Our customers are steel fabricators who weld batches of five to fifty parts and can't find enough welders. I want a cobot welding station on a hand-pushed cart: a six-axis arm with a MIG/MAG torch and the whole welding set on board. A welder leads the torch along the seam by hand, saves the points and lets it run. Some jobs are too big to bring to the cart, so two people must be able to lift the arm off without tools and put it to work on thick steel beside it. Keep the arm with its base under 40 kg.

The arm carries 5 kg at the tool flange, torch included, reaches at least 800 mm from the shoulder and turns its joints at 180°/s. It should bring the wire back to a taught seam within 0.5 mm. The flange is ISO 9409-1-50-4-M6. The arm has to be IP54, because of grinding dust and splashes. The stop button must be in reach with the cabinet shut. The station goes through a 900 mm door with the arm folded in, is at most 1.6 m long and weighs under 240 kg without wire. People will pile things on it, so allow 3,000 N on the deck, welding set included, and 2,000 N on the surface under the arm.

The welding set is fixed: power source 288 x 640 x 563 mm high plus 67 mm of handles, 52 kg; cooler 246 x 480 x 313, 25 kg full; feeder 180 x 440 x 330, 11 kg. It gives 500 A at 60% duty. The torch has a 26 mm shaft. Shops have 400 V three-phase and 230 V, and gas comes from beside the cart. We'll build 200 a year. It's a mid-priced product: cost matters, but not ahead of weld quality.

**Design reasoning**

**What the brief loads**

The 5 kg includes the torch and its mount, which take 1.7 kg. The worst arm case is level and fully stretched. The worst cart case is the deck's full 3,000 N over one of its supports. The arc's heating current is 500 × √0.6 = 387 A.

**Fitting the welding set behind the arm**

1. *Units across the cart, side by side.* Laid lengthways in line behind a 375 mm cabinet, source and cooler alone make 375 + 640 + 480 = 1,495 mm. The handle adds 242 mm, which breaks the 1.6 m limit. Lengthways side by side they would fit, but their controls would face the cabinet or the handle. Stacking the source on the cooler puts its handles at about 1.16 m, far above the arm's shoulder at 695 mm, so it would block the arm. Across the cart, with the feeder on the cooler, everything ends near 850 mm. The frame is 1,130 x 700 mm.

2. *A welded tube frame.* The deck rails are 50 x 60 x 2.5 mm box tube. The deck is a 3 mm tray, 15 mm below the rail tops, so the units' feet can't slide off. Two 40 x 40 x 2 mm bearers carry it. With all 3,000 N at the middle of one, the stress is 3,000 × 600 / 4 / 3,470 mm³ = 130 MPa, against 235 MPa yield.

3. *The cabinet is the arm's pedestal.* It holds the control box under an 8 mm steel top. If a 200 mm strip carries 2,000 N across the 275 mm opening, the stress is 2,000 × 275 / 4 / 2,133 mm³ = 64 MPa.

4. *Tipping.* About 170 kg of cart and units acts 0.27 m inside the nearest wheel line, which gives 450 N m. The stretched arm pulls with about 120 N m.

**An arm that comes off without tools**

5. *Switchable magnets.* Bolts need tapped holes in every workpiece, and clamps need an edge. Four magnets of 135 kg pull sit 161 mm from the base's centre. At 80% pull and friction 0.2 on powder coat they hold 4 × 135 × 9.81 × 0.8 × 0.2 × 0.161 = 136 N m against twist. The controller therefore limits the base joint to 70 N m. Against tilting, the two on one side hold 2 × 135 × 9.81 × 0.8 × 0.228 = 483 N m, above J2's 157 N m peak.

6. *Leads that follow.* The arm cable has four spare turns on a hook, 4 × 2π × 65 = 1.6 m, and a plug pair on the deck. The deck clip for the hose pack opens by hand.

**Six joints from two drives**

7. *Hollow strain wave drives, 100:1.* Power and data wires run through the joints. A motor beside each axis would need outside loops that catch on the work. The motors turn at 3,000 rpm, which gives 180°/s.

8. *Two sizes.* One large size throughout would simplify stock, but its bought drive parts weigh 1.7 kg more each. Three in the wrist add 3 × 1.7 × 9.81 × 0.85 = 43 N m at the shoulder. So J1 to J3 are 116 mm across and J4 to J6 are 80 mm.

9. *Torque, needed against rated / peak:*
   - J1: no weight to lift on a level base; limited to 70 N m, of 87 / 157.
   - J2: about 90 N m with the torch alone, an estimate to be measured. The other 3.3 kg at up to 963 mm adds 31, so about 120, against 87 / 157.
   - J3: forearm, wrist and payload, about 11.3 kg, all taken at 497 mm: 55, against 87 / 157.
   - J4: about 7 with the torch (estimate), plus 3.3 × 9.81 × 0.143 = 4.6, so 12, against 10 / 28.
   - J5: 1.7 kg at 293 mm and 3.3 kg at 100 mm: 8, against 10 / 28.
   - J6: 1.7 kg at 166 mm: 3, against 10 / 28.
   - The hose pack's weight and pull are left out, so the loads must be measured with it on.

10. *Brakes.* All are spring applied. J2 has 2 N m on the motor shaft, 200 N m at the joint. That is 1.5 times the load with a full 5 kg on top of the torch.

11. *Structure.* Each large joint face has ten M4 screws on a 99 mm circle. At about 4 kN each and friction 0.15 they hold 10 × 4,000 × 0.15 × 0.0495 = 297 N m, above the 157 N m peak. The upper arm is a 90 mm aluminium tube with a 4 mm wall. At 120 N m it sees 5 MPa, so strength doesn't govern it. Each reducer's crossed roller bearing carries the tilting load.

12. *Sealing.* A lip seal closes each joint gap, and a foam gasket lies under each cap. The foot has no gasket on its plate, so a bead of sealant, not in the model yet, closes that joint. It runs inside the foot's screws and outside the pocket of the earth screw.

**Holding the wire on the seam**

13. *Two encoders per joint*, one on the motor shaft and one on the output, so the controller sees the output's real angle. Dowels fix the torch mount, bar and jaw, and a pin indexes the torch, so a changed torch returns to its place.

14. *An insulated torch.* Split jaws clamp it in an acetal sleeve with a 2 mm wall. This keeps arc current out of the arm's bearings.

15. *Teaching by hand.* The bar that carries the torch is also the grip, and has a nine-key keypad. The pendant, with the stop button, clings by magnets to the outside of the cabinet.

16. *Hose pack outside.* Its 32 mm conduit can't pass a 13 mm joint bore. Clamps on both arm tubes lead it round the elbow's side. Weld and work leads are 95 mm².

**Making 200 a year**

- Frame: sawn tube and laser-cut plate, welded and powder coated. This needs jigs but no press tools.
- Joint housings, 600 of each size, and 200 elbows: sand-cast A356, machined at the joint faces. The housing's room is wider than its side port, so it needs a core, which rules out plain die casting.
- Foot, arm tubes, gear plates, motor cans, caps: turned 6061-T6.
- Output flanges: C45. Rotor shafts: 42CrMo4 with ground seats.
- Side panels: turret punched with their louvres. Doors and rear panel: laser cut.
- Bought: welding set, torch, control box, pendant, motors, reducers, brakes, encoder discs, magnets and casters.

**Assembly and service**

1. Weld and coat the frame; bolt on the casters.
2. Fit control box, doors and rear panel.
3. Screw each reducer to its link while its face screws lie open. Add rotor, motor can, brake, encoders, housing and board.
4. Screw the foot to its plate on a bead of sealant. Build the arm from both ends, join it at the upper arm and thread the wires as the work goes on.
5. Set the arm on the cabinet; fit caps, torch and clamps.
6. Fit side panels and pendant, load the welding set, and connect the hose pack.

For service, each cap opens onto its drive board. The wrist leaves the forearm after four screws, once its wires are unplugged. With the housing off, two holes through each drive let a long key reach the joint's face screws.

**Check against the brief**

- 5 kg payload: missed for holding with arm and wrist stretched level, where J2 and J4 exceed their ratings but stay under their peaks. With the torch alone J4 should stay within its rating, but J2 still slightly exceeds its own; to be tested. J2 needs a drive rated above 120 N m and J4 one above 12, sized together because J4's added weight loads J2, and only once the estimated loads are measured; this costs money and weight.
- Reach 800 mm: met, 425 + 395 + 102 = 922 mm from shoulder axis to last wrist axis.
- Speed 180°/s: missed until there is a scanner. The drives reach it, 3,000 rpm / 100 = 30 rpm, but without a scanner the controller keeps the arm slower.
- Wire within 0.5 mm: to be tested.
- Tool flange: met, four M6 on a 50 mm circle, a 31.5 mm recess and a 6 mm pin hole.
- Torch shaft: met, the sleeve's bore is 26 mm.
- IP54: to be tested.
- Lift-off without tools, under 40 kg: met as drawn, about 33 kg with plate, magnets and torch. The stronger J2 and J4 drives must stay within the 7 kg left. How far from the cart the hose pack lets it work is to be tested.
- Stop in reach: met with the pendant at hand, on 1.8 m of spare lead. Missed with it hung up, on the far side from the welding set's controls. A second stop button must go beside those, in the same stop circuit. Its place, clear of the torch's work, and its cable's way from the control box have to be worked out.
- 900 mm door: to be tested with the arm and its hose pack folded in. The cart itself passes, at about 805 mm over pendant and cable loops, with the mains and work leads coiled up.
- Length 1.6 m: met, 1.40 m with the key in the lock.
- Mass 240 kg: met as drawn by estimate, cart 86 + arm 33 + welding set 88 = 207 kg before hoses and leads. These, the stronger drives, scanner and slide have 33 kg between them.
- Deck 3,000 N and top 2,000 N: met for loads spread over the deck or set over a bearer. The 3 mm deck plate between the bearers isn't made for the full load on one point; if the buyer needs that, it takes more bearers.
- 500 A at 60%: met by the ratings of source and torch. The 95 mm² leads carry 387 A, against about 430 A by the handbook.
- Supply: met where the 400 V socket is rated 32 A or more; the arm runs on 230 V. The source draws 27,000 / (√3 × 400) = 39 A at full output, which at 60% duty heats like 39 × √0.6 = 30 A. The buyer must say which sockets the shops have.
- Gas from beside the cart: met, by a 3 m hose.
- Cost: not costed.

Weak spots, all still open:
- After a power cut in motion the base may have slipped, and must be touched off again; the controller must refuse to weld until then.
- Folded right back, the elbow bends the conduit to a radius of about 60 mm; it shouldn't be cycled there. Programs must be barred from that range, once the hose and cable makers give their smallest radius.
- Near the ends of J5's travel the torch's tail can squeeze the conduit, so the controller bars that range to programs and hand leading alike. Its limits are set with the hose pack on.
- The feeder must be shifted to load a spool or fill the cooler. Standing loose, it could fall on someone, so it must ride on a slide with end stops and a latch, on a cooler fastened to the deck; travel and leads have to be worked out.
- The handle, at 763 mm, is low for tall people; a higher one has to be agreed with the buyer.
- Contact forces on people are still to be measured. The controller caps the arm's speed at what they allow. It releases 180°/s, at which J2 alone moves the flange at π × 0.963 = 3.0 m/s and J2 to J4 together at π × (0.963 + 0.538 + 0.143) = 5.2 m/s, only while a scanner sees nobody near the arm, on the cart or off it. The scanner's type, places and fields have to be worked out.

**A weak shoulder and a loose feeder**

The model that follows doesn't have the stronger drives, the scanner, the second stop button, the feeder's slide or the cooler's fastening. All hold up its release: the drives for the 5 kg, the scanner for the 180°/s, the rest because someone could be hurt.

design.py (build123d, millimetres) builds the pieces and their assembly, and ends with product, the parts list, where each made piece names the folder of its shop programs. Its other words: bodies: what moves as one, the first standing still; joins: how the copies of a body hold; joints: a tree, each at 0 in the pose drawn; couples: gears, screws, belts and cables; order: each copy with the way it comes from, and how far; show: about six seconds of the product at work; carries: the load of its use; yearly: how many are made in a year; spec: the ratings, loads, sizes and flows of such a product; drives: what moves each axis; tools: tool points with their payload; harnesses: wires and cables with their ends, holds and runs, cut to length. Part 1 of 4:

FILE: design.py
"""Cobot welding cart: a six-axis 5 kg arm on a magnetic plate, with cabinet, cooler, wire feeder and power source."""
import math
from types import SimpleNamespace

from build123d import *


# ---- Threads and standard parts
PITCH = {2: 0.4, 2.5: 0.45, 3: 0.5, 4: 0.7, 5: 0.8, 6: 1, 8: 1.25}
TAP_DRILL = {2: 1.6, 2.5: 2.05, 3: 2.5, 4: 3.3, 5: 4.2, 6: 5, 8: 6.8}
CLEAR = {2: 2.4, 2.5: 2.9, 3: 3.4, 4: 4.5, 5: 5.5, 6: 6.6, 8: 9}
HEAD = {2.5: 4.5, 3: 5.5, 4: 7, 5: 8.5, 6: 10, 8: 13}
COUNTERBORE = {2.5: 5.2, 3: 6.2, 4: 8, 5: 9.5, 6: 11, 8: 15}
KEY = {2: 1.5, 2.5: 2, 3: 2.5, 4: 3, 5: 4, 6: 5, 8: 6}
RUN_OUT = 2  # pitches drilled below a blind thread
POINT = 0.3  # height of a 118 degree drill point, in diameters
LEAD_IN = 0.5
PILOT_PLAY, FACE_PLAY = 0.04, 0.1  # off the spigot
GLUE_PLAY, RETAINER_PLAY, SLIP = 0.06, 0.025, 0.02
SPIGOT = 2.5
STOCK = 1.5  # machining stock on castings
CAST_FILLET = 3

# ---- Cart
CART_L, CART_W = 1130, 700
TUBE, TUBE_R, POST_R = 50, 4, 5
TUBE_WALL, POST_WALL = 2.5, 4  # the posts are tapped M4
FRAME_Z, RAIL_H, DECK_LIP = 165, 60, 15
SILL_Z = FRAME_Z + RAIL_H
DECK_Z = SILL_Z - DECK_LIP  # the deck is a tray, which lies below the cabinet's floor
DECK_T, RUBBER_T = 3, 5
BEARER, BEARER_WALL, BEARER_X = 40, 2, (610, 900)
CABINET_L, POST_H = 375, 222
RIM_Z = SILL_Z + POST_H
TOP_T, TOP_R, TOP_BEVEL = 8, 3, 1.5  # the top covers the rails, flush with all four sides
TOP_Z = RIM_Z + TUBE + TOP_T
MULLION, MULLION_WALL = 20, 2
PAD_L, PAD_W, PAD_T = 115, 90, 10
CASTER_HOLES = (84, 64)
CASTER_H, CASTER_PLATE_T = FRAME_Z - PAD_T, 4
WHEEL_D, WHEEL_W, AXLE_D, TRAIL = 125, 36, 12, 36
SWIVEL_ANGLES = (-82, -85)
HANDLE_D, HANDLE_WALL, HANDLE_R = 32, 2, 64
HANDLE_X, HANDLE_KNEE_Z, HANDLE_Z, HANDLE_END_X, HANDLE_SLOPE = 1062, 638, 763, 1356, 45
HOOK, HOOK_Z = (12, 140, 55, 18), 482  # rod, length, height, bend radius
CABLE_HOOK, CABLE_HOOKS = (8, 62, 25, 12), [Pos(CABINET_L, 575, 458), Pos(358, CART_W, 415) * Rot(0, 0, 90)]  # for the spare turns of arm cable and pendant lead
GUSSET_L, GUSSET_H, GUSSET_T, GUSSET_LAND = 44, 58, 5, 8
PANEL_T, PANEL_INSET, PANEL_R, EDGE_BREAK = 1.5, 35, 4, 0.3
PANEL_Z, PANEL_H = SILL_Z - TUBE_R, POST_H + 2 * TUBE_R  # panels and doors lap the rails as far as their flats
PANEL_SCREW_EDGE, PANEL_SCREW_RISE = 8, 14
PANEL_SCREW_AT = PANEL_INSET + PANEL_SCREW_EDGE
PANEL_SCREW_Z = (PANEL_Z + PANEL_SCREW_RISE, PANEL_Z + PANEL_H - PANEL_SCREW_RISE)
PANEL_MID_Z = PANEL_Z + PANEL_H / 2
REAR_SILL = 12  # the cross member stands so far above the rails, as the sill under the rear panel
REAR_PANEL_H, REAR_MID_Z = PANEL_H - REAR_SILL, PANEL_MID_Z + REAR_SILL / 2
REAR_SCREW_Z = (PANEL_SCREW_Z[0] + REAR_SILL, PANEL_SCREW_Z[1])
SIDE_PANEL_L, REAR_PANEL_L = CABINET_L - 2 * PANEL_INSET, CART_W - 2 * PANEL_INSET
LOUVRE_L, LOUVRE_W, LOUVRE_H, LOUVRE_PITCH, LOUVRES = 80, 12, 5, 20, 7
GLAND_D, GLAND_Z, CABLE_D, SOCKET_H = 16, 275, 8, 6
GLAND_Y = {"teach": 395, "arm": 445, "data": 495, "mains": 540, "pendant": 585}
DOOR_EDGE, DOOR_GAP = 42, 2
DOOR_L = (CART_W - DOOR_GAP) / 2 - DOOR_EDGE
HINGE_X, HINGE_Y, HINGE_Z, HINGE_H, HINGE_T = -6, 40, (272, 396), 42, 2
HINGE_SCREW_Y, HINGE_RIVET_Y, HINGE_PITCH = 28, 58, 24
LOCK_Y, LOCK_Z, LOCK_D, LOCK_FLATS = 322, 338, 19, 16
CAM_L, CAM_W, CAM_T, CAM_SQUARE, CAM_PLAY = 36, 16, 2, 7, 0.6
CATCH_D, CATCH_T = 10, 3
TONGUE_L, TONGUE_H, TONGUE_LAP, TONGUE_Z = 40, 60, 12, 285  # lies behind the lock door, so that one lock shuts both
CONTROL_AT, CONTROL_SIZE, CONTROL_HOLES = (160, 490), (180, 245, 110), (140, 265)
PENDANT_X, PENDANT_SIZE, PENDANT_FOOT = 135, (190, 230, 40), 7  # it clings to the far side panel
EARTH_AT = (295, 630)

# ---- Magnetic base: friction holds it against twist, about 135 N m on the powder coat (80% of the pull, friction 0.2).
# The controller therefore keeps J1 to 70 N m, also in an emergency stop, where the brakes close at rest; after a power cut in motion the base is touched off anew.
ARM_X, ARM_Y = 182, 183
PLATE, PLATE_T, PLATE_R = 300, 10, 20
MAGNET_PITCH, MAGNET_L, MAGNET_W, MAGNET_H = 228, 62, 42, 28
MAGNET_SCREWS = 48
MAGNET_STEM_HOLE = 14
ARM_Z = TOP_Z + MAGNET_H + PLATE_T

# ---- Arm
SHOULDER_H, UPPER_ARM, FOREARM, FLANGE_OUT = 152, 425, 395, 100
POSE = {"J1": 11, "J2": 21, "J3": -113, "J4": 15, "J5": -102, "J6": -14}  # from the middle of each range
TRAVEL = {"J1": 175, "J2": 175, "J3": 160, "J4": 175, "J5": 175, "J6": 175}  # each way, of the bare arm; the cart and the hose pack allow less
SEAM = 0.5
CAP_RIM, RING_T = 1.5, 3
CAP_SKIN, CAP_LAND_W, CAP_LAND_H, GASKET_T = 1.5, 1, 0.7, 1  # the cap's land stops the closed-cell gasket at 30% squeeze
LIP_TIGHT, HEEL_TIGHT = 0.3, 0.15  # a side, on the joint seals
SHAFT_SEAL_H, TUBE_TIGHT, TAIL_FLOAT, BRAKE_HUB_H = 3, 0.04, 0.5, 8
CODE_T, CODE_W, CODE_TRACK, CODE_GAP = 0.5, 4.5, 2.3, 3  # a code disc's thickness and width, its rim to its sensor, its face to the board
SET_M, SET_L = 2, 3  # set screws of the encoder hubs
BOARD_T = 1.6
MOUNT_SCREWS, CAN_SCREWS, BRAKE_SCREWS, STANDOFFS = 6, 3, 3, 3
MOUNT_PHASE, STANDOFF_PHASE, KEY_HOLE_ANGLES, DRIVE_DOWEL_ANGLE, DRIVE_DOWEL_OUT = 30, 60, (60, 300), 180, 3.5
SPOT_FACE = 1.5
MARK_D, MARK_DEPTH, MARK_Z = 2.5, 0.3, 7


def joint_size(**sizes):
    """One size of joint. z runs from the output face to the cap, and the side port looks along +x."""
    j = SimpleNamespace(**sizes)
    j.face_phase, j.dowel_angle = 180 / j.face_n, 720 / j.face_n
    j.shaft_d, j.bearing_d, j.bearing_w = j.bearing
    j.tail_d, j.tail_bearing_d, j.tail_w = j.tail_bearing
    j.tube_bore, j.tube_seat, j.flats = j.tube_d - 2 * j.tube_wall, j.tube_d - 1, j.shaft_end - 1
    j.code_hub_d = j.tail_d + 4.5
    j.cam_top = j.gear_top - 3
    j.cam_z = j.cam_top - j.cam_h
    j.front_bearing = j.gear_top + 1
    j.plate_floor = j.front_bearing + j.bearing_w
    j.plate_top = j.plate_floor + 2
    j.ledge = j.plate_top + j.can_flange_t
    j.mount_seat = j.ledge + j.ledge_t
    j.stack_z = j.plate_top + 1 + j.winding_h
    j.stack_top = j.stack_z + j.stack_h
    j.rear_bearing = j.stack_top + j.winding_h + 2
    j.can_top = j.rear_bearing + j.bearing_w + 2
    j.disc_z = j.can_top + 2
    j.brake_top = j.can_top + j.brake_h
    j.shaft_top = j.brake_top + 4
    j.tail_top = j.shaft_top - 3
    j.tail_z = j.tail_top - j.tail_w
    j.code_z = j.shaft_top + 2
    j.board_z = j.code_z + CODE_GAP
    j.board_top = j.board_z + BOARD_T
    j.tube_top = j.board_z + 0.5
    j.dowel_z = j.ledge + DRIVE_DOWEL_OUT - j.drive_dowel[1]
    j.cap_z = j.length + CAP_LAND_H
    j.port = Pos(j.port_out, 0, j.port_at) * Rot(0, 90, 0)
    return j


LARGE = joint_size(
    name="Large", d=116, length=131, port_at=72, port_out=66, blend=7, ring_bore=98, cap_pcd=106.5, cap_n=4, cap_m=2.5, cap_screw=10,
    bore=108, port_ring=13, way_w=28, lug_w=8, lug_h=12, seal_d=112, seal_h=4,
    face_pcd=99, face_n=10, face_m=4, face_screw=14, face_depth=8.5, pilot=88, dowel=(4, 10),
    flange_d=107, flange_t=7, hub_d=26, hub_h=6, tube_d=16, tube_wall=1.5, tail_bearing=(15, 21, 4), tail_name="6702", shaft_seal_d=22,
    gear_d=90, gear_top=44, roller_d=70, roller_top=21, pitch_d=64, cam_h=11, gear_pilot=70,
    out_pcd=50, out_n=8, out_m=6, out_screw=16, gear_pcd=79, gear_n=12, gear_phase=15, gear_m=4, gear_screw=10,
    plate_d=106, can_d=82, can_pilot=84, can_flange_t=10, can_pcd=95, can_m=4, can_screw=12,
    ledge_t=7, mount_m=6, mount_hole=6.6, mount_screw=25, drive_dowel=(6, 18),
    bearing=(25, 37, 7), bearing_name="6805", shaft_bore=19, shaft_end=24, hub_tight=0.03, rotor_seat=28, collar_d=33,
    stator_d=76, rotor_d=42, stack_h=16, winding_h=4, slots=18, poles=16,
    brake_d=60, brake_h=15, brake_pcd=52, brake_seat=10, brake_screw=16, small_m=3, standoff_af=5, standoff_pcd=67, lead_hole=6,
    code_d=(33, 44), board_d=96, notch_x=35, notch_w=28, amps=7)
SMALL = joint_size(
    name="Small", d=80, length=100, port_at=57, port_out=45, blend=4.5, ring_bore=66, cap_pcd=72.5, cap_n=3, cap_m=2, cap_screw=8,
    bore=72, port_ring=10, way_w=18, lug_w=6, lug_h=10, seal_d=76, seal_h=3,
    face_pcd=64, face_n=8, face_m=3, face_screw=10, face_depth=6, pilot=56, dowel=(3, 8),
    flange_d=71, flange_t=5, hub_d=17, hub_h=5, tube_d=10, tube_wall=1.8, tail_bearing=(8, 12, 3.5), tail_name="MR128", shaft_seal_d=14,
    gear_d=56, gear_top=29, roller_d=42, roller_top=14, pitch_d=36, cam_h=7, gear_pilot=40,
    out_pcd=31, out_n=6, out_m=4, out_screw=12, gear_pcd=48, gear_n=6, gear_phase=0, gear_m=3, gear_screw=8,
    plate_d=70, can_d=54, can_pilot=55, can_flange_t=7, can_pcd=62.5, can_m=2.5, can_screw=10,
    ledge_t=6, mount_m=4, mount_hole=4.8, mount_screw=20, drive_dowel=(5, 14),
    bearing=(17, 26, 5), bearing_name="6803", shaft_bore=11, shaft_end=16, hub_tight=0.022, rotor_seat=19.5, collar_d=23,
    stator_d=50, rotor_d=28, stack_h=10, winding_h=3, slots=12, poles=10,
    brake_d=38, brake_h=12, brake_pcd=32, brake_seat=7.5, brake_screw=12, small_m=2.5, standoff_af=4, standoff_pcd=43, lead_hole=4,
    code_d=(26, 37), board_d=64, notch_x=23, notch_w=18, amps=2)
SEAT_TIGHT = 0.01  # k5 under the bearings
BUS, CAN, PHASES, BRAKE, LIGHT = ("GND", "+48V"), ("CANH", "CANL"), ("U", "V", "W"), ("COIL", "BRAKE"), ("+3V3", "LIGHT")  # nets of the plugs, from pin 1
WRIST_BUS, WRIST_FEED = ("GND", "GND", "+48V", "+48V"), ("GND", "GND", "WRIST", "WRIST")  # two 3 A contacts a pole
TOOL_IO = ("AI0", "AI1", "DI1", "DI0", "+24V", "DO1", "DO0", "GND")

FOOT_D, FOOT_RIM, FOOT_CONE_TOP = 149, 14, 62
FOOT_H = SHOULDER_H - LARGE.port_at
FOOT_PCD, FOOT_SEAT, FOOT_POCKET = 132, 12, 14  # four M8
FOOT_GLAND_Z, FOOT_GLAND_X, FOOT_GLAND_SPOT = 17, 67, 24
FOOT_EARTH_R, FOOT_EARTH_Z, FOOT_EARTH_THREAD = 59, 9, 12  # earth screw in a pocket under the foot
UPPER_D = 90
FOOT_BORE, UPPER_BORE, UPPER_FLANGE_T = 106, 82, 5
UPPER_L = UPPER_ARM - 2 * LARGE.port_out
BAND_D, BAND_RIM, BAND_H, BAND_TIGHT = 112, 10, 19, 2.2
FORE_D, FORE_SEAM = 80, 150
FORE_WALL, FORE_LAP = 3, 20
FORE_Z = -LARGE.port_out
ELBOW_WALL, ELBOW_BORE = 4.5, 64
ELBOW_INSIDE = [(58, 0), (58, -16), (68, -24), (110, -26), (150, -26)]  # x, z control points of the bend's two outlines
ELBOW_OUTSIDE = [(-58, 0), (-58, -62), (0, -115), (70, -106), (150, -106)]
ELBOW_SECTIONS = 16
ADAPTER_T = 5
FORE_L = FOREARM - SMALL.port_out - ADAPTER_T - FORE_SEAM
FORE_SCREW_ANGLES, WRIST_SCREW_ANGLES = (-45, -135), (45, 135, -45, -135)
WRIST_SEAT = 74.5  # a dry pilot fit: the wrist comes off the forearm when its four screws are undone
TOOL_H, TOOL_NOSE = FLANGE_OUT - SMALL.port_at, 7
ISO_D, ISO_PCD, ISO_RECESS, ISO_RECESS_H, ISO_DOWEL, ISO_DEPTH = 63, 50, 31.5, 6, 6, 10  # ISO 9409-1-50-4-M6
TOOL_FLOOR, TOOL_WELL_D, TOOL_WELL, TOOL_BOARD_D, TOOL_BOARD_PCD, INSULATOR_T = 26, 41, 29, 54, 47, 1
LIGHT_Z, LIGHT_H, LIGHT_T = -4, 4, 2
BUTTON_Z, BUTTON_D, BUTTON_ANGLES, SOCKET_D, SOCKET_ANGLE = -16, 12, (180, 270), 8, 90

# ---- Torch and its mount; z runs out of the flange, x outward
MOUNT_D, MOUNT_H, MOUNT_SEAT, MOUNT_SCREW_X = 66, 20, 8, (7, 19)
BAR_T, BAR_W, BAR_ROOT_X, BAR_KNEE = 24, 26, 9, 66
TORCH_AT, TORCH_TILT, TORCH_D = (166, 142), 11, 26
NECK_D, NECK_L, NECK_BEND, NECK_R, NOZZLE_FROM, NOZZLE_TO, STICK_OUT = 17, 172, 40, 80, 70, 148, 12
JAW_IN, JAW_OUT, JAW_H, JAW_T, JAW_GAP, JAW_BORE = 34, 27, 38, 22, 1, 30
JAW_SCREW_X, JAW_SCREW_PITCH, JAW_SINK, BAR_END = (-26, 21), 14, 6.5, 18
COLLAR_D, COLLAR_H, SLIT_W = 46, 6, 2.5  # the sleeve's collar holds the torch's shoulder off the jaws
INDEX_R, INDEX_OUT, JAW_DOWEL, JAW_DOWEL_PITCH, BAR_DOWEL, BAR_DOWEL_Y = 18.5, 3, (3, 8), 9, (4, 10), 7.5  # pins that fix the tool point
KEYS, KEY_PITCH, KEYPAD_L, KEYPAD_W, KEYPAD_T, KEYPAD_SOCKET = 9, 12, 116, 14, 3, -36
HOSE_D, LINER_T, LINER_W, STRAP_T, STRAP_W, STRAP_BOSS = 32, 3, 28, 0.8, 16, 2.2
SADDLE_AT, SADDLE_H, SADDLE_T, SADDLE_SCREWS = Pos(451, 240, DECK_Z), 44, 5, 56
HOSE_POST_D, HOSE_POST_L, STUD_L, CLAMP_AT = 18, 32, 9, 210
CLAMP_ROLL, CLAMP_SWING = (-3, 5), (10, -68)  # on upper arm and forearm: the band about its tube, and the hose's clamp about its post, which leads the hose round the elbow's side

# ---- Welding units
SOURCE_X, SOURCE_Y, SOURCE_W, SOURCE_L, SOURCE_H, SOURCE_FOOT = 898, 38, 288, 640, 563, 14
SOURCE_BASE_H, SOURCE_GRILLE_TOP, SOURCE_SIDE_TOP, SOURCE_SLOPE = 120, 342, 476, 24
SOURCE_HANDLE_Y, SOURCE_HANDLE_W, SOURCE_HANDLE_H = (190, 590), 152, 66
GRILLE_CELLS, GRILLE_PITCH = (8, 6), (28, 29.5)
COOLER_X, COOLER_Y, COOLER_W, COOLER_L, COOLER_H, COOLER_FOOT = 612, 140, 246, 480, 313, 10
FEEDER_X, FEEDER_Y, FEEDER_W = 626, 174, 180

# ---- Frames of the arm: OUT turns with a joint's output, CASE with its housing
FOOT_AT = Pos(ARM_X, ARM_Y, ARM_Z)
OUT, CASE = {}, {}
OUT["J1"] = FOOT_AT * Pos(0, 0, FOOT_H)
CASE["J1"] = OUT["J1"] * Rot(0, 0, POSE["J1"])
OUT["J2"] = CASE["J1"] * LARGE.port
CASE["J2"] = OUT["J2"] * Rot(0, 0, 180 + POSE["J2"])
CASE["J3"] = CASE["J2"] * Pos(UPPER_ARM, 0, 0) * Rot(0, 0, 180)
OUT["J3"] = CASE["J3"] * Rot(0, 0, 180 + POSE["J3"])
CASE["J4"] = OUT["J3"] * Pos(FOREARM, 0, FORE_Z + SMALL.port_at) * Rot(0, 180, 0)
OUT["J4"] = CASE["J4"] * Rot(0, 0, 180 + POSE["J4"])
CASE["J5"] = OUT["J4"] * SMALL.port.inverse()
OUT["J5"] = CASE["J5"] * Rot(0, 0, 180 + POSE["J5"])
CASE["J6"] = OUT["J5"] * SMALL.port.inverse()
OUT["J6"] = CASE["J6"] * Rot(0, 0, 180 + POSE["J6"])
SIZE = {"J1": LARGE, "J2": LARGE, "J3": LARGE, "J4": SMALL, "J5": SMALL, "J6": SMALL}
UPPER_AT = CASE["J2"] * LARGE.port
FORE_AT = OUT["J3"] * Pos(FORE_SEAM, 0, FORE_Z) * Rot(0, 90, 0)
ADAPTER_AT = FORE_AT * Pos(0, 0, FORE_L + ADAPTER_T) * Rot(0, 180, 0)
TOOL = OUT["J6"] * Pos(0, 0, -TOOL_H) * Rot(180, 0, 0)
TORCH_SEAT = Pos(TORCH_AT[0], 0, TORCH_AT[1]) * Rot(0, -TORCH_TILT, 0)
TORCH = TOOL * TORCH_SEAT
NECK_TIP = Pos(0, 0, NECK_L) * Rot(0, -NECK_BEND, 0)
BAR_KNEE_AT = (TORCH_SEAT * Pos(-BAR_KNEE, 0, 0)).position
BAR_SLOPE = math.degrees(math.atan2(BAR_KNEE_AT.Z - MOUNT_H, BAR_KNEE_AT.X - BAR_ROOT_X))
KEYPAD_SEAT = Pos((BAR_ROOT_X + BAR_KNEE_AT.X) / 2, -BAR_T / 2, (MOUNT_H + BAR_KNEE_AT.Z) / 2) * Rot(90, 0, 0) * Rot(0, 0, BAR_SLOPE) * Pos(4, 0, 0)
UPPER_CLAMP = CASE["J2"] * Plane((CLAMP_AT, 0, LARGE.port_at), (0, 1, 0), (-1, 0, 0)).location * Rot(0, 0, CLAMP_ROLL[0])
FORE_CLAMP = OUT["J3"] * Plane((CLAMP_AT, 0, FORE_Z), (0, 1, 0), (-1, 0, 0)).location * Rot(0, 0, CLAMP_ROLL[1])
CLAMP_RISE = LINER_T + STRAP_T + STRAP_BOSS
HOSE_POSTS = [at * Pos(d / 2 + CLAMP_RISE, 0, 0) for at, d in ((UPPER_CLAMP, UPPER_D), (FORE_CLAMP, FORE_D))]
HOSE_CLAMPS = [at * Pos(HOSE_POST_L + CLAMP_RISE + HOSE_D / 2, 0, 0) * Rot(swing, 0, 0) * Rot(0, 180, 0) for at, swing in zip(HOSE_POSTS, CLAMP_SWING)]
SOURCE_AT = Pos(SOURCE_X, SOURCE_Y, DECK_Z + RUBBER_T)
SOURCE_PANEL = Pos(0, 54, 461) * Rot(90 - SOURCE_SLOPE, 0, 0)
COOLER_AT = Pos(COOLER_X, COOLER_Y, DECK_Z + RUBBER_T)
FEEDER_AT = Pos(FEEDER_X, FEEDER_Y, DECK_Z + RUBBER_T + COOLER_H)
FLIP, FRONTWARD, BACKWARD = Rot(180, 0, 0), Rot(90, 0, 0), Rot(-90, 0, 0)
X, Y, Z = Vector(1, 0, 0), Vector(0, 1, 0), Vector(0, 0, 1)
CUT = Mode.SUBTRACT
UPRIGHT = (Align.CENTER, Align.CENTER, Align.MIN)


# ---- Features
def outline(points, plane=Plane.XZ, radius=0):
    with BuildSketch(plane) as sketch:
        with BuildLine():
            Polyline(*points, close=True)
        make_face()
        if radius:
            fillet(sketch.vertices(), radius)
    return sketch.sketch


def rounded(length, width, radius, plane=Plane.XY):
    with BuildSketch(plane) as sketch:
        if 2 * radius < width:
            RectangleRounded(length, width, radius)
        else:
            SlotOverall(length, width)
    return sketch.sketch


def turned(profile, mode=Mode.ADD):
    """Revolves (radius, z) points about z."""
    revolve(outline(profile), Axis.Z, mode=mode)


def broken(*points):
    """A profile from (radius, z) corners; a third number chamfers that corner."""
    out = []
    for before, corner, after in zip(points[-1:] + points[:-1], points, points[1:] + points[:1]):
        if len(corner) == 2:
            out.append(corner)
            continue
        for other in (before, after):
            share = corner[2] / math.dist(corner[:2], other[:2])
            out.append((corner[0] + (other[0] - corner[0]) * share, corner[1] + (other[1] - corner[1]) * share))
    return out


def ring(bore, outside, z0, z1, mode=Mode.ADD):
    turned([(bore / 2, z0), (outside / 2, z0), (outside / 2, z1), (bore / 2, z1)], mode)


def block(x0, x1, y0, y1, z0, z1, mode=Mode.ADD):
    with Locations(((x0 + x1) / 2, (y0 + y1) / 2, (z0 + z1) / 2)):
        Box(abs(x1 - x0), abs(y1 - y0), abs(z1 - z0), mode=mode)


def rod(start, way, d, length, mode=Mode.ADD):
    with Locations(Plane(start, z_dir=way)):
        Cylinder(d / 2, length, align=UPRIGHT, mode=mode)


def slab(points, x0, x1, radius=0, mode=Mode.ADD):
    """Extrudes a (y, z) outline from x0 to x1."""
    extrude(outline(points, Plane.YZ.offset(x0), radius), x1 - x0, dir=X, mode=mode)


def circle_of(pcd, count, z=0, phase=0):
    return [Rot(0, 0, phase + 360 * k / count) * Pos(pcd / 2, 0, z) for k in range(count)]


def corners(length, width, z=0):
    return [Pos(sx * length / 2, sy * width / 2, z) for sx, sy in ((-1, -1), (1, -1), (1, 1), (-1, 1))]


def radial(radius, z, angles):
    return [Rot(0, 0, angle) * Pos(radius, 0, z) * Rot(0, 90, 0) for angle in angles]


def within(frames, seats):
    return [frame * seat for frame in frames for seat in seats]


def sink(seats, profile):
    """Cuts a round hole of that (radius, z) profile at each seat."""
    tool = Solid.revolve(outline(profile).face(), 360, Axis.Z)
    with Locations(*seats):
        add(tool, mode=CUT)


def drilled(seats, d, depth, point=False):
    sink(seats, [(0, 0), (d / 2, 0), (d / 2, -depth), (0, -depth - POINT * d * point)])


def tapped(seats, m, depth):
    core, floor = TAP_DRILL[m], depth + RUN_OUT * PITCH[m]
    sink(seats, [(0, 0), (m / 2, 0), (m / 2, -depth), (core / 2, -depth), (core / 2, -floor), (0, -floor - POINT * core)])


def countersunk(seats, m, depth):
    rim, hole = 1.12 * m + 0.05, CLEAR[m] / 2
    sink(seats, [(0, 0), (rim, 0), (hole, hole - rim), (hole, -depth), (0, -depth)])


def hexagon(across, z0, z1, mode=Mode.ADD):
    with BuildSketch(Plane.XY.offset(z0)) as sketch:
        RegularPolygon(across / 2, 6, major_radius=False)
    extrude(sketch.sketch, z1 - z0, mode=mode)


def plain_ring(bore, outside, z0, z1):
    with BuildPart() as piece:
        ring(bore, outside, z0, z1)
    return piece.part


# ---- Standard parts
def make_cap_screw(m, length):
    with BuildPart() as screw:
        turned(broken((0, -length), (m / 2, -length, 0.1 * m), (m / 2, 0), (HEAD[m] / 2, 0), (HEAD[m] / 2, m, 0.1 * m), (0, m)))
        hexagon(KEY[m], 0.45 * m, m, CUT)
    return screw.part


def make_button_screw(m, length):
    with BuildPart() as screw:
        turned([(0, -length), (m / 2, -length), (m / 2, 0), (0.95 * m, 0), (0.95 * m, 0.1 * m), (0.75 * m, 0.35 * m), (0.4 * m, 0.55 * m), (0, 0.55 * m)])
        hexagon(0.62 * m, 0.15 * m, 0.55 * m, CUT)
    return screw.part


def make_flat_screw(m, length):
    with BuildPart() as screw:
        turned([(0, -length), (m / 2, -length), (m / 2, -0.62 * m), (1.12 * m, 0), (0, 0)])
        hexagon(0.62 * m, -0.44 * m, 0, CUT)
    return screw.part


def make_set_screw(m, length):
    with BuildPart() as screw:
        turned(broken((0, -length), (m / 2, -length, 0.12 * m), (m / 2, 0), (0, 0)))
        hexagon(0.45 * m, -0.6 * m, 0, CUT)
    return screw.part


def make_dowel(d, length):
    with BuildPart() as pin:
        turned(broken((0, 0), (d / 2, 0, 0.1 * d), (d / 2, length, 0.1 * d), (0, length)))
    return pin.part


def make_nut(m, across, height):
    with BuildPart() as nut:
        hexagon(across, 0, height)
        Hole(m / 2)
    return nut.part


def make_lock_nut():
    """ISO 7040 M5."""
    with BuildPart() as nut:
        hexagon(8, 0, 4.7)
        turned([(0, 4.7), (3.75, 4.7), (3.2, 6.2), (0, 6.2)])
        Hole(2.5)
    return nut.part


def make_lock_washer():
    with BuildPart() as washer:
        ring(5.3, 10, 0, 1)
        with PolarLocations(5, 10):
            Box(2, 1, 3, mode=CUT)
    return washer.part


def make_rivet():
    grip = HINGE_T + PANEL_T
    with BuildPart() as rivet:
        turned([(0, -grip - 2.4), (2.2, -grip - 1.7), (3.5, -grip), (2, -grip), (2, 0), (3.5, 0), (2.2, 1.7), (0, 2.4)])
    return rivet.part


def make_gland():
    with BuildPart() as gland:
        turned(broken((0, -8), (GLAND_D / 2, -8), (GLAND_D / 2, 5.5), (10.6, 5.5), (10.6, 25, 3), (0, 25)))
        hexagon(19, 0, 3.5)
        Hole(CABLE_D / 2)
    return gland.part


# ---- Cart
def square_tube(size, wall, radius, length, plane, height=None):
    height = height or size
    extrude(rounded(size, height, radius, plane), length)
    extrude(rounded(size - 2 * wall, height - 2 * wall, radius - wall, plane), length, mode=CUT)


def mitred_rail(length, height):
    """Along x, with its long side at -y."""
    with BuildPart() as rail:
        square_tube(TUBE, TUBE_WALL, TUBE_R, length + 2, Plane.YZ.offset(-length / 2 - 1), height)
        half, reach = (length - TUBE) / 2, TUBE / 2 + 1
        extrude(outline([(-half - reach, -reach), (half + reach, -reach), (half - reach, reach), (reach - half, reach)], Plane.XY), TUBE, both=True, mode=Mode.INTERSECT)
    return rail.part


def make_long_rail():
    return mitred_rail(CART_L, RAIL_H)


def make_end_rail():
    return mitred_rail(CART_W, RAIL_H)


def make_top_rail():
    return mitred_rail(CABINET_L, TUBE)


def make_top_end_rail():
    return mitred_rail(CART_W, TUBE)


def make_cross_member():
    with BuildPart() as member:
        square_tube(TUBE, TUBE_WALL, TUBE_R, CART_W - 2 * TUBE, Plane.XY, RAIL_H)
    return member.part


def make_deck_bearer():
    with BuildPart() as bearer:
        square_tube(BEARER, BEARER_WALL, TUBE_R, CART_W - 2 * TUBE, Plane.XY)
    return bearer.part


def make_mullion():
    with BuildPart() as mullion:
        square_tube(MULLION, MULLION_WALL, MULLION_WALL + 1, POST_H, Plane.XY)
    return mullion.part


def post_holes(sx, sy):
    """M4 seats on the two outer faces of the post at that corner."""
    inward = TUBE / 2 - PANEL_SCREW_AT
    side = [Plane((sx * inward, sy * TUBE / 2, z - SILL_Z), z_dir=(0, sy, 0)).location for z in PANEL_SCREW_Z]
    hinges = [(TUBE / 2 - HINGE_SCREW_Y, z + step * HINGE_PITCH / 2) for z in HINGE_Z for step in (-1, 1)]
    end = [(inward, z) for z in REAR_SCREW_Z] if sx > 0 else hinges
    return side + [Plane((sx * TUBE / 2, sy * y, z - SILL_Z), z_dir=(sx, 0, 0)).location for y, z in end]


def make_post(sx, sy):
    with BuildPart() as post:
        square_tube(TUBE, POST_WALL, POST_R, POST_H, Plane.XY)
        drilled(post_holes(sx, sy), 4, POST_WALL + 1)
    return post.part


DECK_AT = Pos((CABINET_L + CART_L - TUBE) / 2, CART_W / 2, DECK_Z - DECK_T)
DECK_HOLES = within([DECK_AT.inverse() * SADDLE_AT], circle_of(SADDLE_SCREWS, 2))


def make_deck_plate():
    with BuildPart() as plate:
        extrude(rounded(CART_L - CABINET_L - TUBE, CART_W - 2 * TUBE, PANEL_R), DECK_T)
        drilled(DECK_HOLES, CLEAR[5], DECK_T)
    return plate.part


CONTROL, EARTH = Pos(*CONTROL_AT, SILL_Z), Pos(*EARTH_AT, SILL_Z)
FLOOR_AT = Pos(CABINET_L / 2, CART_W / 2, SILL_Z - DECK_T)
FLOOR_HOLES = within([FLOOR_AT.inverse()], within([CONTROL], corners(*CONTROL_HOLES)) + [EARTH])


def make_cabinet_floor():
    with BuildPart() as plate:
        extrude(rounded(CABINET_L - 2 * TUBE, CART_W - 2 * TUBE, PANEL_R), DECK_T)
        drilled(FLOOR_HOLES, CLEAR[5], DECK_T)
    return plate.part


def make_cabinet_top():
    with BuildPart() as plate:
        extrude(rounded(CABINET_L, CART_W, TOP_R), TOP_T)
        chamfer(plate.edges().group_by(Axis.Z)[-1], TOP_BEVEL)
    return plate.part


def make_caster_pad():
    with BuildPart() as pad:
        extrude(rounded(PAD_L, PAD_W, PANEL_R), PAD_T)
        drilled(corners(*CASTER_HOLES, PAD_T), 8, PAD_T)
    return pad.part


def make_handle():
    knee, top, span = HANDLE_KNEE_Z - SILL_Z, HANDLE_Z - SILL_Z, CART_W - TUBE
    side = [(0, 0), (0, knee), ((top - knee) / math.tan(math.radians(HANDLE_SLOPE)), top), (HANDLE_END_X - HANDLE_X, top)]
    with BuildPart() as handle:
        with BuildLine() as path:
            FilletPolyline(*[(x, 0, z) for x, z in side], *[(x, span, z) for x, z in side[::-1]], radius=HANDLE_R)
        with BuildSketch():
            Circle(HANDLE_D / 2)
            Circle(HANDLE_D / 2 - HANDLE_WALL, mode=CUT)
        sweep(path=path.wire())
    return handle.part


def make_hook(d, length, height, radius):
    with BuildPart() as hook:
        with BuildLine() as path:
            FilletPolyline((0, 0, 0), (length, 0, 0), (length, 0, height), radius=radius)
        with BuildSketch(Plane.YZ):
            Circle(d / 2)
        sweep(path=path.wire())
    return hook.part


def make_gusset():
    land = GUSSET_LAND
    with BuildPart() as gusset:
        extrude(outline([(2 * land, 0), (GUSSET_L, 0), (GUSSET_L, land), (land, GUSSET_H), (0, GUSSET_H), (0, 2 * land)], Plane.XY), GUSSET_T, dir=Z)
    return gusset.part


def panel_holes(length, height=PANEL_H):
    return corners(length - 2 * PANEL_SCREW_EDGE, height - 2 * PANEL_SCREW_RISE, PANEL_T)


def louvre_hood():
    """Open along y = -w / 2, and falling to the other three sides."""
    half, edge = LOUVRE_L / 2, LOUVRE_W / 2
    with BuildPart() as hood:
        slab([(-edge, 0), (edge, 0), (-edge, LOUVRE_H)], -half, half)
        extrude(outline([(-half, 0), (half, 0), (half - 2 * LOUVRE_H, 2 * LOUVRE_H), (2 * LOUVRE_H - half, 2 * LOUVRE_H)]), LOUVRE_W, both=True, mode=Mode.INTERSECT)
    return hood.part


def louvres(at, count, thickness):
    hood, seats = louvre_hood(), [at * Pos(0, (k - (count - 1) / 2) * LOUVRE_PITCH, 0) for k in range(count)]
    with Locations(*within(seats, [Pos(0, 0, thickness)])):
        add(hood)
    with Locations(*seats):
        add(hood, mode=CUT)


def make_side_panel():
    with BuildPart() as panel:
        Box(SIDE_PANEL_L, PANEL_H, PANEL_T, align=UPRIGHT)
        chamfer(panel.edges().group_by(Axis.Z)[-1], EDGE_BREAK)
        drilled(panel_holes(SIDE_PANEL_L), CLEAR[4], PANEL_T)
        louvres(Pos(), LOUVRES, PANEL_T)
    return panel.part


def make_rear_panel():
    with BuildPart() as panel:
        extrude(rounded(REAR_PANEL_L, REAR_PANEL_H, PANEL_R), PANEL_T)
        chamfer(panel.edges().group_by(Axis.Z)[-1], EDGE_BREAK)
        drilled(panel_holes(REAR_PANEL_L, REAR_PANEL_H), CLEAR[4], PANEL_T)
        drilled([Pos(y - CART_W / 2, GLAND_Z - REAR_MID_Z, PANEL_T) for y in GLAND_Y.values()], GLAND_D + 0.3, PANEL_T)
    return panel.part


def make_door(lock):
    """x runs from the cart's side toward its middle, y is the height above the floor."""
    with BuildPart() as door:
        extrude(rounded(DOOR_L, PANEL_H, PANEL_R, Plane((DOOR_EDGE + DOOR_L / 2, PANEL_MID_Z, 0))), PANEL_T)
        chamfer(door.edges().filter_by(Plane.XY), EDGE_BREAK)
        drilled([Pos(HINGE_RIVET_Y, z + step * HINGE_PITCH / 2, PANEL_T) for z in HINGE_Z for step in (-1, 1)], 4.1, PANEL_T)
        if lock:
            with BuildSketch(Plane((LOCK_Y, LOCK_Z, 0))):  # double-D hole of a 19 mm cam lock
                Circle(LOCK_D / 2 + 0.1)
                Rectangle(LOCK_FLATS + 0.2, 2 * LOCK_D, mode=Mode.INTERSECT)
            extrude(amount=PANEL_T, mode=CUT)
    return door.part


def make_door_tongue():
    with BuildPart() as tongue:
        extrude(rounded(TONGUE_L, TONGUE_H, PANEL_R), PANEL_T)
    return tongue.part


def make_hinge_leaf(moving):
    """About the pin, along z; the cabinet's face lies at x = -HINGE_X."""
    face, half, third = -HINGE_X - PANEL_T * moving, HINGE_H / 2, HINGE_H / 6
    hole_y = (HINGE_RIVET_Y if moving else HINGE_SCREW_Y) - HINGE_Y
    way = 1 if moving else -1
    with BuildPart() as leaf:
        block(face - HINGE_T, face, way * 4.3, hole_y + way * 7, -half, half)
        for z0, z1 in [(0.1 - third, third - 0.1)] if moving else [(-half, -third), (third, half)]:
            rod((0, 0, z0), Z, 8, z1 - z0)
            block(2, face, 0, way * 5, z0, z1)
        rod((0, 0, -half), Z, 4.1 if moving else 4, HINGE_H, CUT if moving else Mode.ADD)
        for step in (-1, 1):
            rod((0, hole_y, step * HINGE_PITCH / 2), X, 4.1 if moving else CLEAR[4], 8, CUT)
    return leaf.part


CAM_Z = -(PANEL_T + CATCH_T + MULLION + CAM_PLAY)


def make_lock_body():
    with BuildPart() as body:
        ring(12.1, LOCK_D, CAM_Z + 0.2, 0)
        Box(LOCK_FLATS, 40, 60, mode=Mode.INTERSECT)
        turned(broken((6.05, 0), (11.5, 0), (11.5, 4, 2), (7.6, 4), (7.6, 2), (6.05, 2)))
        block(-1, LOCK_D, -1, LOCK_D, CAM_Z, CAM_Z + 3.2, CUT)  # the stop lug's quarter turn
    return body.part


def make_lock_plug():
    with BuildPart() as plug:
        turned([(0, CAM_Z), (6, CAM_Z), (6, 2.1), (7.5, 2.1), (7.5, 4.5), (0, 4.5)])
        block(-CAM_SQUARE / 2, CAM_SQUARE / 2, -CAM_SQUARE / 2, CAM_SQUARE / 2, CAM_Z - CAM_T + 0.2, CAM_Z)
        block(5, 8, -1, 1, CAM_Z, CAM_Z + 3)  # stop lug
        slab([(-4, 4), (4, 4), (4, 11), (10, 15), (10, 27), (-10, 27), (-10, 15), (-4, 11)], -1, 1)  # the key, as one with the plug
        rod((-2, 0, 22), X, 4, 4, CUT)
        rod((0, 0, CAM_Z - CAM_T), Z, 5, 10, CUT)
    return plug.part


def make_lock_cam():
    with BuildPart() as cam:
        extrude(rounded(CAM_L + CAM_W / 2, CAM_W, CAM_W / 2, Plane((CAM_L / 2 - CAM_W / 4, 0, 0))), CAM_T)
        extrude(rounded(CAM_SQUARE + 0.2, CAM_SQUARE + 0.2, 0.3), CAM_T, mode=CUT)
    return cam.part


def make_door_catch():
    with BuildPart() as magnet:
        Cylinder(CATCH_D / 2, CATCH_T, align=UPRIGHT)
    return magnet.part


def caster_plate():
    extrude(rounded(PAD_L - 10, PAD_W - 6, 8, Plane.XY.offset(CASTER_H - CASTER_PLATE_T)), CASTER_PLATE_T)
    drilled(corners(*CASTER_HOLES, CASTER_H), CLEAR[8], CASTER_PLATE_T)


def caster_legs(trail, top):
    axle, inner = WHEEL_D / 2, WHEEL_W / 2 + 2.2
    for y in (-inner, inner + 3.5):
        extrude(outline([(-32, top), (-32, top - 16), (trail - 18, axle - 16), (trail + 18, axle - 16), (32 + trail / 2, top - 16), (32, top)], Plane.XZ.offset(-y), 4), 3.5, dir=-Y)
    rod((trail, -inner - 6, axle), Y, AXLE_D, 2 * inner + 12)
    for way in (-1, 1):
        rod((trail, way * (inner + 3.5), axle), Y * way, 20, 7)


def make_fixed_fork():
    with BuildPart() as fork:
        caster_plate()
        caster_legs(0, CASTER_H - 1)
    return fork.part


def make_swivel_plate():
    with BuildPart() as plate:
        caster_plate()
        turned([(0, 132), (12, 132), (12, 134.9), (8, 134.9), (8, 144), (34, 144), (37, 151), (0, 151)])  # ball race and king pin
    return plate.part


def make_swivel_fork():
    with BuildPart() as fork:
        turned(broken((8.05, 135), (37, 135), (37, 143.95, 3), (8.05, 143.95)))
        caster_legs(TRAIL, 140)
        extrude(outline([(30, 139), (62, 138), (98, 122), (104, 104), (127, 100), (126, 97), (101, 101), (96, 119), (61, 134), (30, 135)]),
                27, both=True)  # brake pedal, drawn released and as one with the fork
    return fork.part


def make_wheel():
    half, rim = WHEEL_W / 2, WHEEL_D / 2
    side = [(AXLE_D / 2 + 0.05, half + 2), (14, half + 2), (16, 8), (40, 8), (44, half), (rim, half)]
    with BuildPart() as wheel:
        turned([(r, -z) for r, z in side] + side[::-1])
        fillet(wheel.edges().filter_by(GeomType.CIRCLE).group_by(SortBy.RADIUS)[-1], 8)
    return wheel.part


CONTROL_PORTS = {name: Plane((CONTROL_SIZE[0] / 2, y - CONTROL_AT[1], GLAND_Z - SILL_Z), Y, X).location for name, y in GLAND_Y.items()}


def sockets(seats, d):
    with Locations(*seats):
        Cylinder(d / 2, SOCKET_H, align=UPRIGHT)


def make_control_box():
    depth, width, height = CONTROL_SIZE
    with BuildPart() as box:
        extrude(rounded(depth, width, 4), height)
        extrude(rounded(depth - 10, CONTROL_HOLES[1] + 16, 4), 2)
        drilled(corners(*CONTROL_HOLES, 2), CLEAR[5], 2)
        with Locations((-depth / 2, 0, height / 2)), GridLocations(0, 12, 1, 15):
            Box(4, 5, height - 40, mode=CUT)  # air slots
        sockets(CONTROL_PORTS.values(), 24)
    return box.part


def make_pendant():
    width, height, thick = PENDANT_SIZE
    with BuildPart() as pendant:
        extrude(rounded(width, height, 25), thick)
        extrude(rounded(135, 170, 4, Plane((-10, -12, thick - 1))), 1, mode=CUT)  # touch screen
    return pendant.part


def make_pendant_magnet():
    with BuildPart() as magnet:
        Cylinder(16, PENDANT_FOOT, align=UPRIGHT)  # rubber-coated, and higher than the louvres
    return magnet.part


def make_stop_button():
    with BuildPart() as button:
        turned(broken((0, 0), (11, 0), (11, 12), (16, 12), (16, 22, 4), (0, 22)))
    return button.part


# ---- Magnetic base
MAGNETS = corners(MAGNET_PITCH, MAGNET_PITCH)
MAGNET_HOLES = circle_of(MAGNET_SCREWS, 2, 0, 90)
FOOT_BOLTS = circle_of(FOOT_PCD, 4, 0, 45)


def lifted(seats, z):
    return within([Pos(0, 0, z)], seats)


def make_arm_plate():
    with BuildPart() as plate:
        extrude(rounded(PLATE, PLATE, PLATE_R), PLATE_T)
        drilled(lifted(MAGNETS, PLATE_T), MAGNET_STEM_HOLE, PLATE_T)
        drilled(lifted(within(MAGNETS, MAGNET_HOLES), PLATE_T), CLEAR[5], PLATE_T)
        drilled(lifted(FOOT_BOLTS, PLATE_T), 8, PLATE_T)
    return plate.part


def make_magnet_body():
    with BuildPart() as body:
        extrude(rounded(MAGNET_W, MAGNET_L, 16), MAGNET_H)
        turned([(0, 11.9), (16.1, 11.9), (16.1, 24.1), (6.05, 24.1), (6.05, MAGNET_H), (0, MAGNET_H)], CUT)
        drilled(lifted(MAGNET_HOLES, MAGNET_H), 5, 12)
        with BuildSketch(Plane.XY.offset(24)):  # the stop pin's half turn from on to off
            Circle(15)
            with Locations((0, -2)):
                Rectangle(40, 20, align=(Align.CENTER, Align.MIN), mode=Mode.INTERSECT)
        extrude(amount=2.2, mode=CUT)
    return body.part


KNOB_Z = MAGNET_H + PLATE_T + 2


def make_magnet_rotor():
    with BuildPart() as rotor:
        turned([(0, 12), (16, 12), (16, 24), (6, 24), (6, KNOB_Z), (0, KNOB_Z)])
        block(-4, 4, -4, 4, KNOB_Z, KNOB_Z + 12)
        rod((12, 0, 24), Z, 4, 2)
    return rotor.part


def make_magnet_knob():
    with BuildPart() as knob:
        turned([(0, 0), (11, 0), (11, 4), (8, 7), (8, 22), (0, 22)])
        extrude(outline([(-22, 16), (22, 16), (20, 28), (8, 35), (-8, 35), (-20, 28)], radius=4), 6, both=True)
        extrude(rounded(24, 7, 3.5, Plane.XZ.shift_origin((0, 0, 26.5))), 6, both=True, mode=CUT)  # lifting eye
        block(-4, 4, -4, 4, 0, 13, CUT)
    return knob.part


# ---- Joints
def face_screws(j, z=0):
    return circle_of(j.face_pcd, j.face_n, z, j.face_phase)


def face_dowel(j, z=0):
    return circle_of(j.face_pcd, 1, z, j.dowel_angle)


def cap_screws(j, z=0):
    return circle_of(j.cap_pcd, j.cap_n, z, 180 / j.cap_n)


def mount_screws(j, z=0):
    return circle_of(j.can_pcd, MOUNT_SCREWS, z, MOUNT_PHASE)


def gear_screws(j, z=0):
    return circle_of(j.gear_pcd, j.gear_n, z, j.gear_phase)


def key_holes(j, z=0):
    """For service: with the brake released or taken off, a long key reaches each face screw through these as the output is turned."""
    return [Rot(0, 0, angle) * Pos(j.face_pcd / 2, 0, z) for angle in KEY_HOLE_ANGLES]


def drive_dowel(j, z=0):
    """Clocks gear plate, motor can and housing to each other."""
    return circle_of(j.can_pcd, 1, z, DRIVE_DOWEL_ANGLE)


def zero_mark(j):
    return radial(j.d / 2, MARK_Z, [180])


def standoffs(j, z=0):
    return circle_of(j.standoff_pcd, STANDOFFS, z, STANDOFF_PHASE)


def reamed(seats, d, depth):
    core = d - 0.2
    sink(seats, [(0, 0), (d / 2, 0), (d / 2, -depth), (core / 2, -depth), (core / 2, -depth - 1), (0, -depth - 1 - POINT * core)])


def joint_face(j, at):
    """Pilot bore, tapped holes and dowel hole of the face that a flange is screwed to."""
    radius = j.pilot / 2
    sink([at], [(0, 0), (radius + LEAD_IN, 0), (radius, -LEAD_IN), (radius, -j.port_ring - 0.5), (0, -j.port_ring - 0.5)])
    tapped(within([at], face_screws(j)), j.face_m, j.face_depth)
    reamed(within([at], face_dowel(j)), j.dowel[0], j.dowel[1] / 2)


def tee_skin(j, stock=0):
    """Barrel and side port with their blend."""
    radius, over = j.d / 2, 20
    with BuildPart() as tee:
        with Locations(Pos(0, 0, -over) * Rot(0, 0, 180)):
            Cylinder(radius, j.length + 2 * over, align=UPRIGHT)
        with Locations(Pos(0, 0, j.port_at) * Rot(0, 90, 0)):
            Cone(radius - 1.5, radius + 1.5 * over / j.port_out, j.port_out + over, align=UPRIGHT)
        fillet(tee.edges().filter_by(GeomType.BSPLINE), j.blend)
        block(-j.d, j.port_out + stock, -j.d, j.d, SEAM - stock, j.length + stock, Mode.INTERSECT)
    return tee.part


def tee_room(j, prints=1):
    """The cored room: both barrel ends and the port, less the ledge for the drive and the lugs for the cap."""
    radius, front, throat = j.bore / 2, j.bore / 2 - STOCK, j.can_d / 2 - STOCK
    low, high, back = j.ledge - STOCK, j.mount_seat + SPOT_FACE, j.port_out - j.port_ring
    with BuildPart() as room:
        turned([(0, -prints), (front, -prints), (front, j.ledge), (radius, j.ledge), (radius, j.length + prints), (0, j.length + prints)])
        revolve(outline(broken((0, 0), (back, 0), (back, radius - 2.5, CAST_FILLET), (0, radius - 2.5)), Plane.XY.offset(j.port_at)), Axis((0, 0, j.port_at), X))
        with BuildSketch(Plane.XY.offset(low)):
            Rectangle(2 * j.d, 2 * j.d)
            Circle(throat, mode=CUT)
            Rectangle(j.d, j.way_w, align=(Align.MIN, Align.CENTER), mode=CUT)  # cable way
        extrude(amount=high - low, mode=CUT)
        rod((back - 1, 0, j.port_at), X, j.pilot - 2 * STOCK, j.port_ring + 1 + prints)
        with BuildSketch(Plane.XY.offset(j.length - j.lug_h)):
            with PolarLocations(j.cap_pcd / 2 + j.lug_w / 2, j.cap_n, 180 / j.cap_n):
                SlotOverall(2 * j.lug_w, j.lug_w)
        extrude(amount=j.lug_h + min(prints, STOCK + 1), mode=CUT)
    return room.part


def make_housing(j):
    skin, room = tee_skin(j), tee_room(j)
    seal, bore, seat = j.seal_d / 2, j.bore / 2, j.can_d / 2
    with BuildPart() as housing:
        add(skin)
        add(room, mode=CUT)
        turned([(0, 0), (seal, 0), (seal, SEAM + j.seal_h), (bore, SEAM + j.seal_h), (bore, j.ledge), (seat + LEAD_IN, j.ledge),
                (seat, j.ledge + LEAD_IN), (seat, j.mount_seat + 2), (0, j.mount_seat + 2)], CUT)
        drilled(mount_screws(j, j.mount_seat + 2), COUNTERBORE[j.mount_m], 2)
        drilled(mount_screws(j, j.mount_seat), j.mount_hole, j.ledge_t)
        drilled(within(drive_dowel(j, j.ledge), [FLIP]), j.drive_dowel[0] + SLIP, DRIVE_DOWEL_OUT + 0.5)
        drilled(within(drive_dowel(j, j.ledge), [FLIP]), j.drive_dowel[0] - 0.2, DRIVE_DOWEL_OUT + 1)
        tapped(cap_screws(j, j.length), j.cap_m, j.cap_screw - 4)
        joint_face(j, j.port)
        drilled(within(zero_mark(j), [Pos(0, 0, 1)]), MARK_D, MARK_DEPTH + 1, point=True)
    return housing.part

def output_flange_profile(j):
    bore, pilot, hub = j.tube_seat / 2, (j.pilot - FACE_PLAY) / 2, (j.hub_d - PILOT_PLAY) / 2
    top = j.flange_t + j.hub_h
    return broken((bore, 0, LEAD_IN), (j.pilot / 2 - 3, 0), (j.pilot / 2 - 3, -SPIGOT), (pilot, -SPIGOT, LEAD_IN), (pilot, 0), (j.flange_d / 2, 0, 0.3),
                  (j.flange_d / 2, j.flange_t, LEAD_IN), (hub, j.flange_t), (hub, top, LEAD_IN), (bore, top, 0.2))


def make_output_flange(j):
    with BuildPart() as flange:
        turned(output_flange_profile(j))
        drilled(face_screws(j, j.flange_t), CLEAR[j.face_m], j.flange_t)
        drilled(face_dowel(j, j.flange_t), j.dowel[0] + SLIP, j.flange_t)
        drilled(circle_of(j.out_pcd, j.out_n, j.flange_t), CLEAR[j.out_m], j.flange_t)
    return flange.part


def wire_tube_profile(j):
    bore, rim, seat, tail = j.tube_bore / 2, j.tube_d / 2, (j.tube_seat + TUBE_TIGHT) / 2, (j.tail_d - SLIP) / 2
    low, high = j.flange_t + j.hub_h, j.tail_z - TAIL_FLOAT
    return broken((bore, 0), (seat, 0, 0.3), (seat, low), (rim, low), (rim, high, 0.3), (tail, high), (tail, j.tube_top, 0.3), (bore, j.tube_top))


def make_wire_tube(j):
    """Pressed into the output flange up to its shoulder; its tail runs in a sealed bearing inside the rotor shaft."""
    with BuildPart() as tube:
        turned(wire_tube_profile(j))
    return tube.part


def make_gear_ring(j):
    """Circular spline with the outer ring of the crossed roller bearing."""
    race, teeth, pilot, low = j.roller_d / 2 + 0.04, j.pitch_d / 2 + 0.1, j.gear_pilot / 2, j.flange_t + 1
    mid = (low + j.roller_top) / 2
    with BuildPart() as gear:
        turned([(race, low), (j.gear_d / 2, low), (j.gear_d / 2, j.gear_top), (pilot, j.gear_top), (pilot, j.cam_top), (teeth, j.cam_top),
                (teeth, j.cam_z), (race, j.cam_z), (race, mid + 2.5), (race + 2.5, mid), (race, mid - 2.5)])
        drilled(gear_screws(j, j.gear_top), j.gear_m, 2 * j.gear_m)
    return gear.part


def make_flexspline(j):
    """Flexible cup with the inner ring and rollers of the crossed roller bearing."""
    race, cup, mid = j.roller_d / 2, j.pitch_d / 2, (j.flange_t + 1 + j.roller_top) / 2
    with BuildPart() as gear:
        turned([(j.hub_d / 2, j.flange_t), (race, j.flange_t), (race, mid - 2.5), (race + 2.5, mid), (race, mid + 2.5), (race, j.roller_top),
                (cup, j.roller_top), (cup, j.cam_top), (cup - 0.8, j.cam_top), (cup - 0.8, j.roller_top), (j.hub_d / 2, j.roller_top)])
        drilled(within(circle_of(j.out_pcd, j.out_n, j.flange_t), [FLIP]), j.out_m, 2 * j.out_m)
    return gear.part


def make_wave_generator(j):
    bore, rim, low = j.shaft_end / 2, j.pitch_d / 2 - 0.85, j.cam_z
    with BuildPart() as cam:
        ring(2 * bore, 2 * rim, low, j.cam_top)
        for z in (low, j.cam_top - 1):
            ring(1.6 * rim, 1.85 * rim, z, z + 1, CUT)  # between the rings of the flexible bearing
    return cam.part


def gear_plate_profile(j):
    seat, boss, rim, low = (j.bearing_d + RETAINER_PLAY) / 2, (j.gear_pilot - PILOT_PLAY) / 2, j.plate_d / 2, j.gear_top - 2
    return broken((seat - 1.5, low), (boss, low, LEAD_IN), (boss, j.gear_top), (rim, j.gear_top, LEAD_IN), (rim, j.plate_top, LEAD_IN),
                  (j.can_pilot / 2, j.plate_top, 0.3), (j.can_pilot / 2, j.plate_floor), (seat, j.plate_floor, LEAD_IN), (seat, j.front_bearing), (seat - 1.5, j.front_bearing))


def make_gear_plate(j):
    """The mount screws draw it against the can and the housing's ledge, and so pass on the gear's torque."""
    thick = j.plate_top - j.gear_top
    with BuildPart() as plate:
        turned(gear_plate_profile(j))
        drilled(gear_screws(j, j.plate_top), COUNTERBORE[j.gear_m], j.plate_top - j.plate_floor + j.gear_m)
        drilled(gear_screws(j, j.plate_top), CLEAR[j.gear_m], thick)
        drilled(circle_of(j.can_pcd, CAN_SCREWS, j.plate_top), j.can_m, thick)
        drilled(mount_screws(j, j.plate_top), j.mount_m, thick)
        drilled(key_holes(j, j.plate_top), CLEAR[j.face_m], thick)
        reamed(drive_dowel(j, j.plate_top), j.drive_dowel[0], j.plate_top - j.dowel_z)
    return plate.part


def motor_can_profile(j):
    seat, stator, pilot, rim, low = j.bearing_d / 2, (j.stator_d + GLUE_PLAY) / 2, (j.can_pilot - PILOT_PLAY) / 2, j.plate_d / 2, j.plate_floor + 0.2
    return broken((stator, low, LEAD_IN), (pilot, low, LEAD_IN), (pilot, j.plate_top), (rim, j.plate_top, LEAD_IN), (rim, j.ledge, LEAD_IN),
                  ((j.can_d - PILOT_PLAY) / 2, j.ledge), ((j.can_d - PILOT_PLAY) / 2, j.can_top, 1), (seat - 1.5, j.can_top), (seat - 1.5, j.can_top - 1),
                  (seat, j.can_top - 1), (seat, j.rear_bearing, LEAD_IN), (j.stator_d / 2 - 1, j.rear_bearing), (j.stator_d / 2 - 1, j.stack_top), (stator, j.stack_top))


def make_motor_can(j):
    wall = j.can_top - j.rear_bearing
    with BuildPart() as can:
        turned(motor_can_profile(j))
        drilled(mount_screws(j, j.ledge), CLEAR[j.mount_m], j.can_flange_t)
        drilled(key_holes(j, j.ledge), CLEAR[j.face_m], j.can_flange_t)
        drilled(drive_dowel(j, j.ledge), j.drive_dowel[0] + SLIP, j.can_flange_t)
        drilled(circle_of(j.can_pcd, CAN_SCREWS, j.ledge), COUNTERBORE[j.can_m], j.can_m + 0.5)
        drilled(circle_of(j.can_pcd, CAN_SCREWS, j.ledge), CLEAR[j.can_m], j.can_flange_t)
        drilled(circle_of(j.brake_pcd, BRAKE_SCREWS, j.can_top, 30) + standoffs(j, j.can_top), j.small_m, wall)
        drilled(circle_of(j.standoff_pcd, 1, j.can_top), j.lead_hole, wall)  # motor leads
    return can.part


def rotor_shaft_profile(j, grind=0):
    nose, journal, end = ((d + fit) / 2 + grind for d, fit in ((j.shaft_end, j.hub_tight), (j.shaft_d, SEAT_TIGHT), (j.shaft_end, -SLIP)))
    bore, seat, collar = j.shaft_bore / 2, (j.rotor_seat - GLUE_PLAY) / 2, j.collar_d / 2
    seal, tail = j.shaft_seal_d / 2, (j.tail_bearing_d - SEAT_TIGHT) / 2
    return broken((seal, j.cam_z, 0.3), (nose, j.cam_z, 0.4), (nose, j.cam_top), (journal, j.cam_top + 1), (journal, j.plate_floor), (seat, j.plate_floor, 0.3),
                  (seat, j.stack_top + 1), (collar, j.stack_top + 1), (collar, j.stack_top + 3), (seat, j.stack_top + 3), (seat, j.rear_bearing),
                  (journal, j.rear_bearing), (journal, j.disc_z, 0.2), (end, j.disc_z), (end, j.shaft_top, 0.4), (tail, j.shaft_top, 0.3), (tail, j.tail_z),
                  (bore, j.tail_z), (bore, j.cam_z + SHAFT_SEAL_H), (seal, j.cam_z + SHAFT_SEAL_H))


def make_rotor_shaft(j):
    with BuildPart() as shaft:
        turned(rotor_shaft_profile(j))
        for side in (-1, 1):  # flats for the brake's hub and the encoder's set screw
            block(side * j.flats / 2, side * j.shaft_d, -j.shaft_d, j.shaft_d, j.disc_z, j.shaft_top, CUT)
    return shaft.part


def make_stator(j):
    bore = j.rotor_d + 1
    depth = (j.stator_d - bore) / 2 - 3
    with BuildPart() as stator:
        ring(bore, j.stator_d, j.stack_z, j.stack_top)
        with Locations((0, 0, (j.stack_z + j.stack_top) / 2)), PolarLocations((bore + depth) / 2 + 1, j.slots):
            Box(depth, 0.9 * math.pi * bore / j.slots, j.stack_h + 2 * j.winding_h)  # tooth coils
    return stator.part
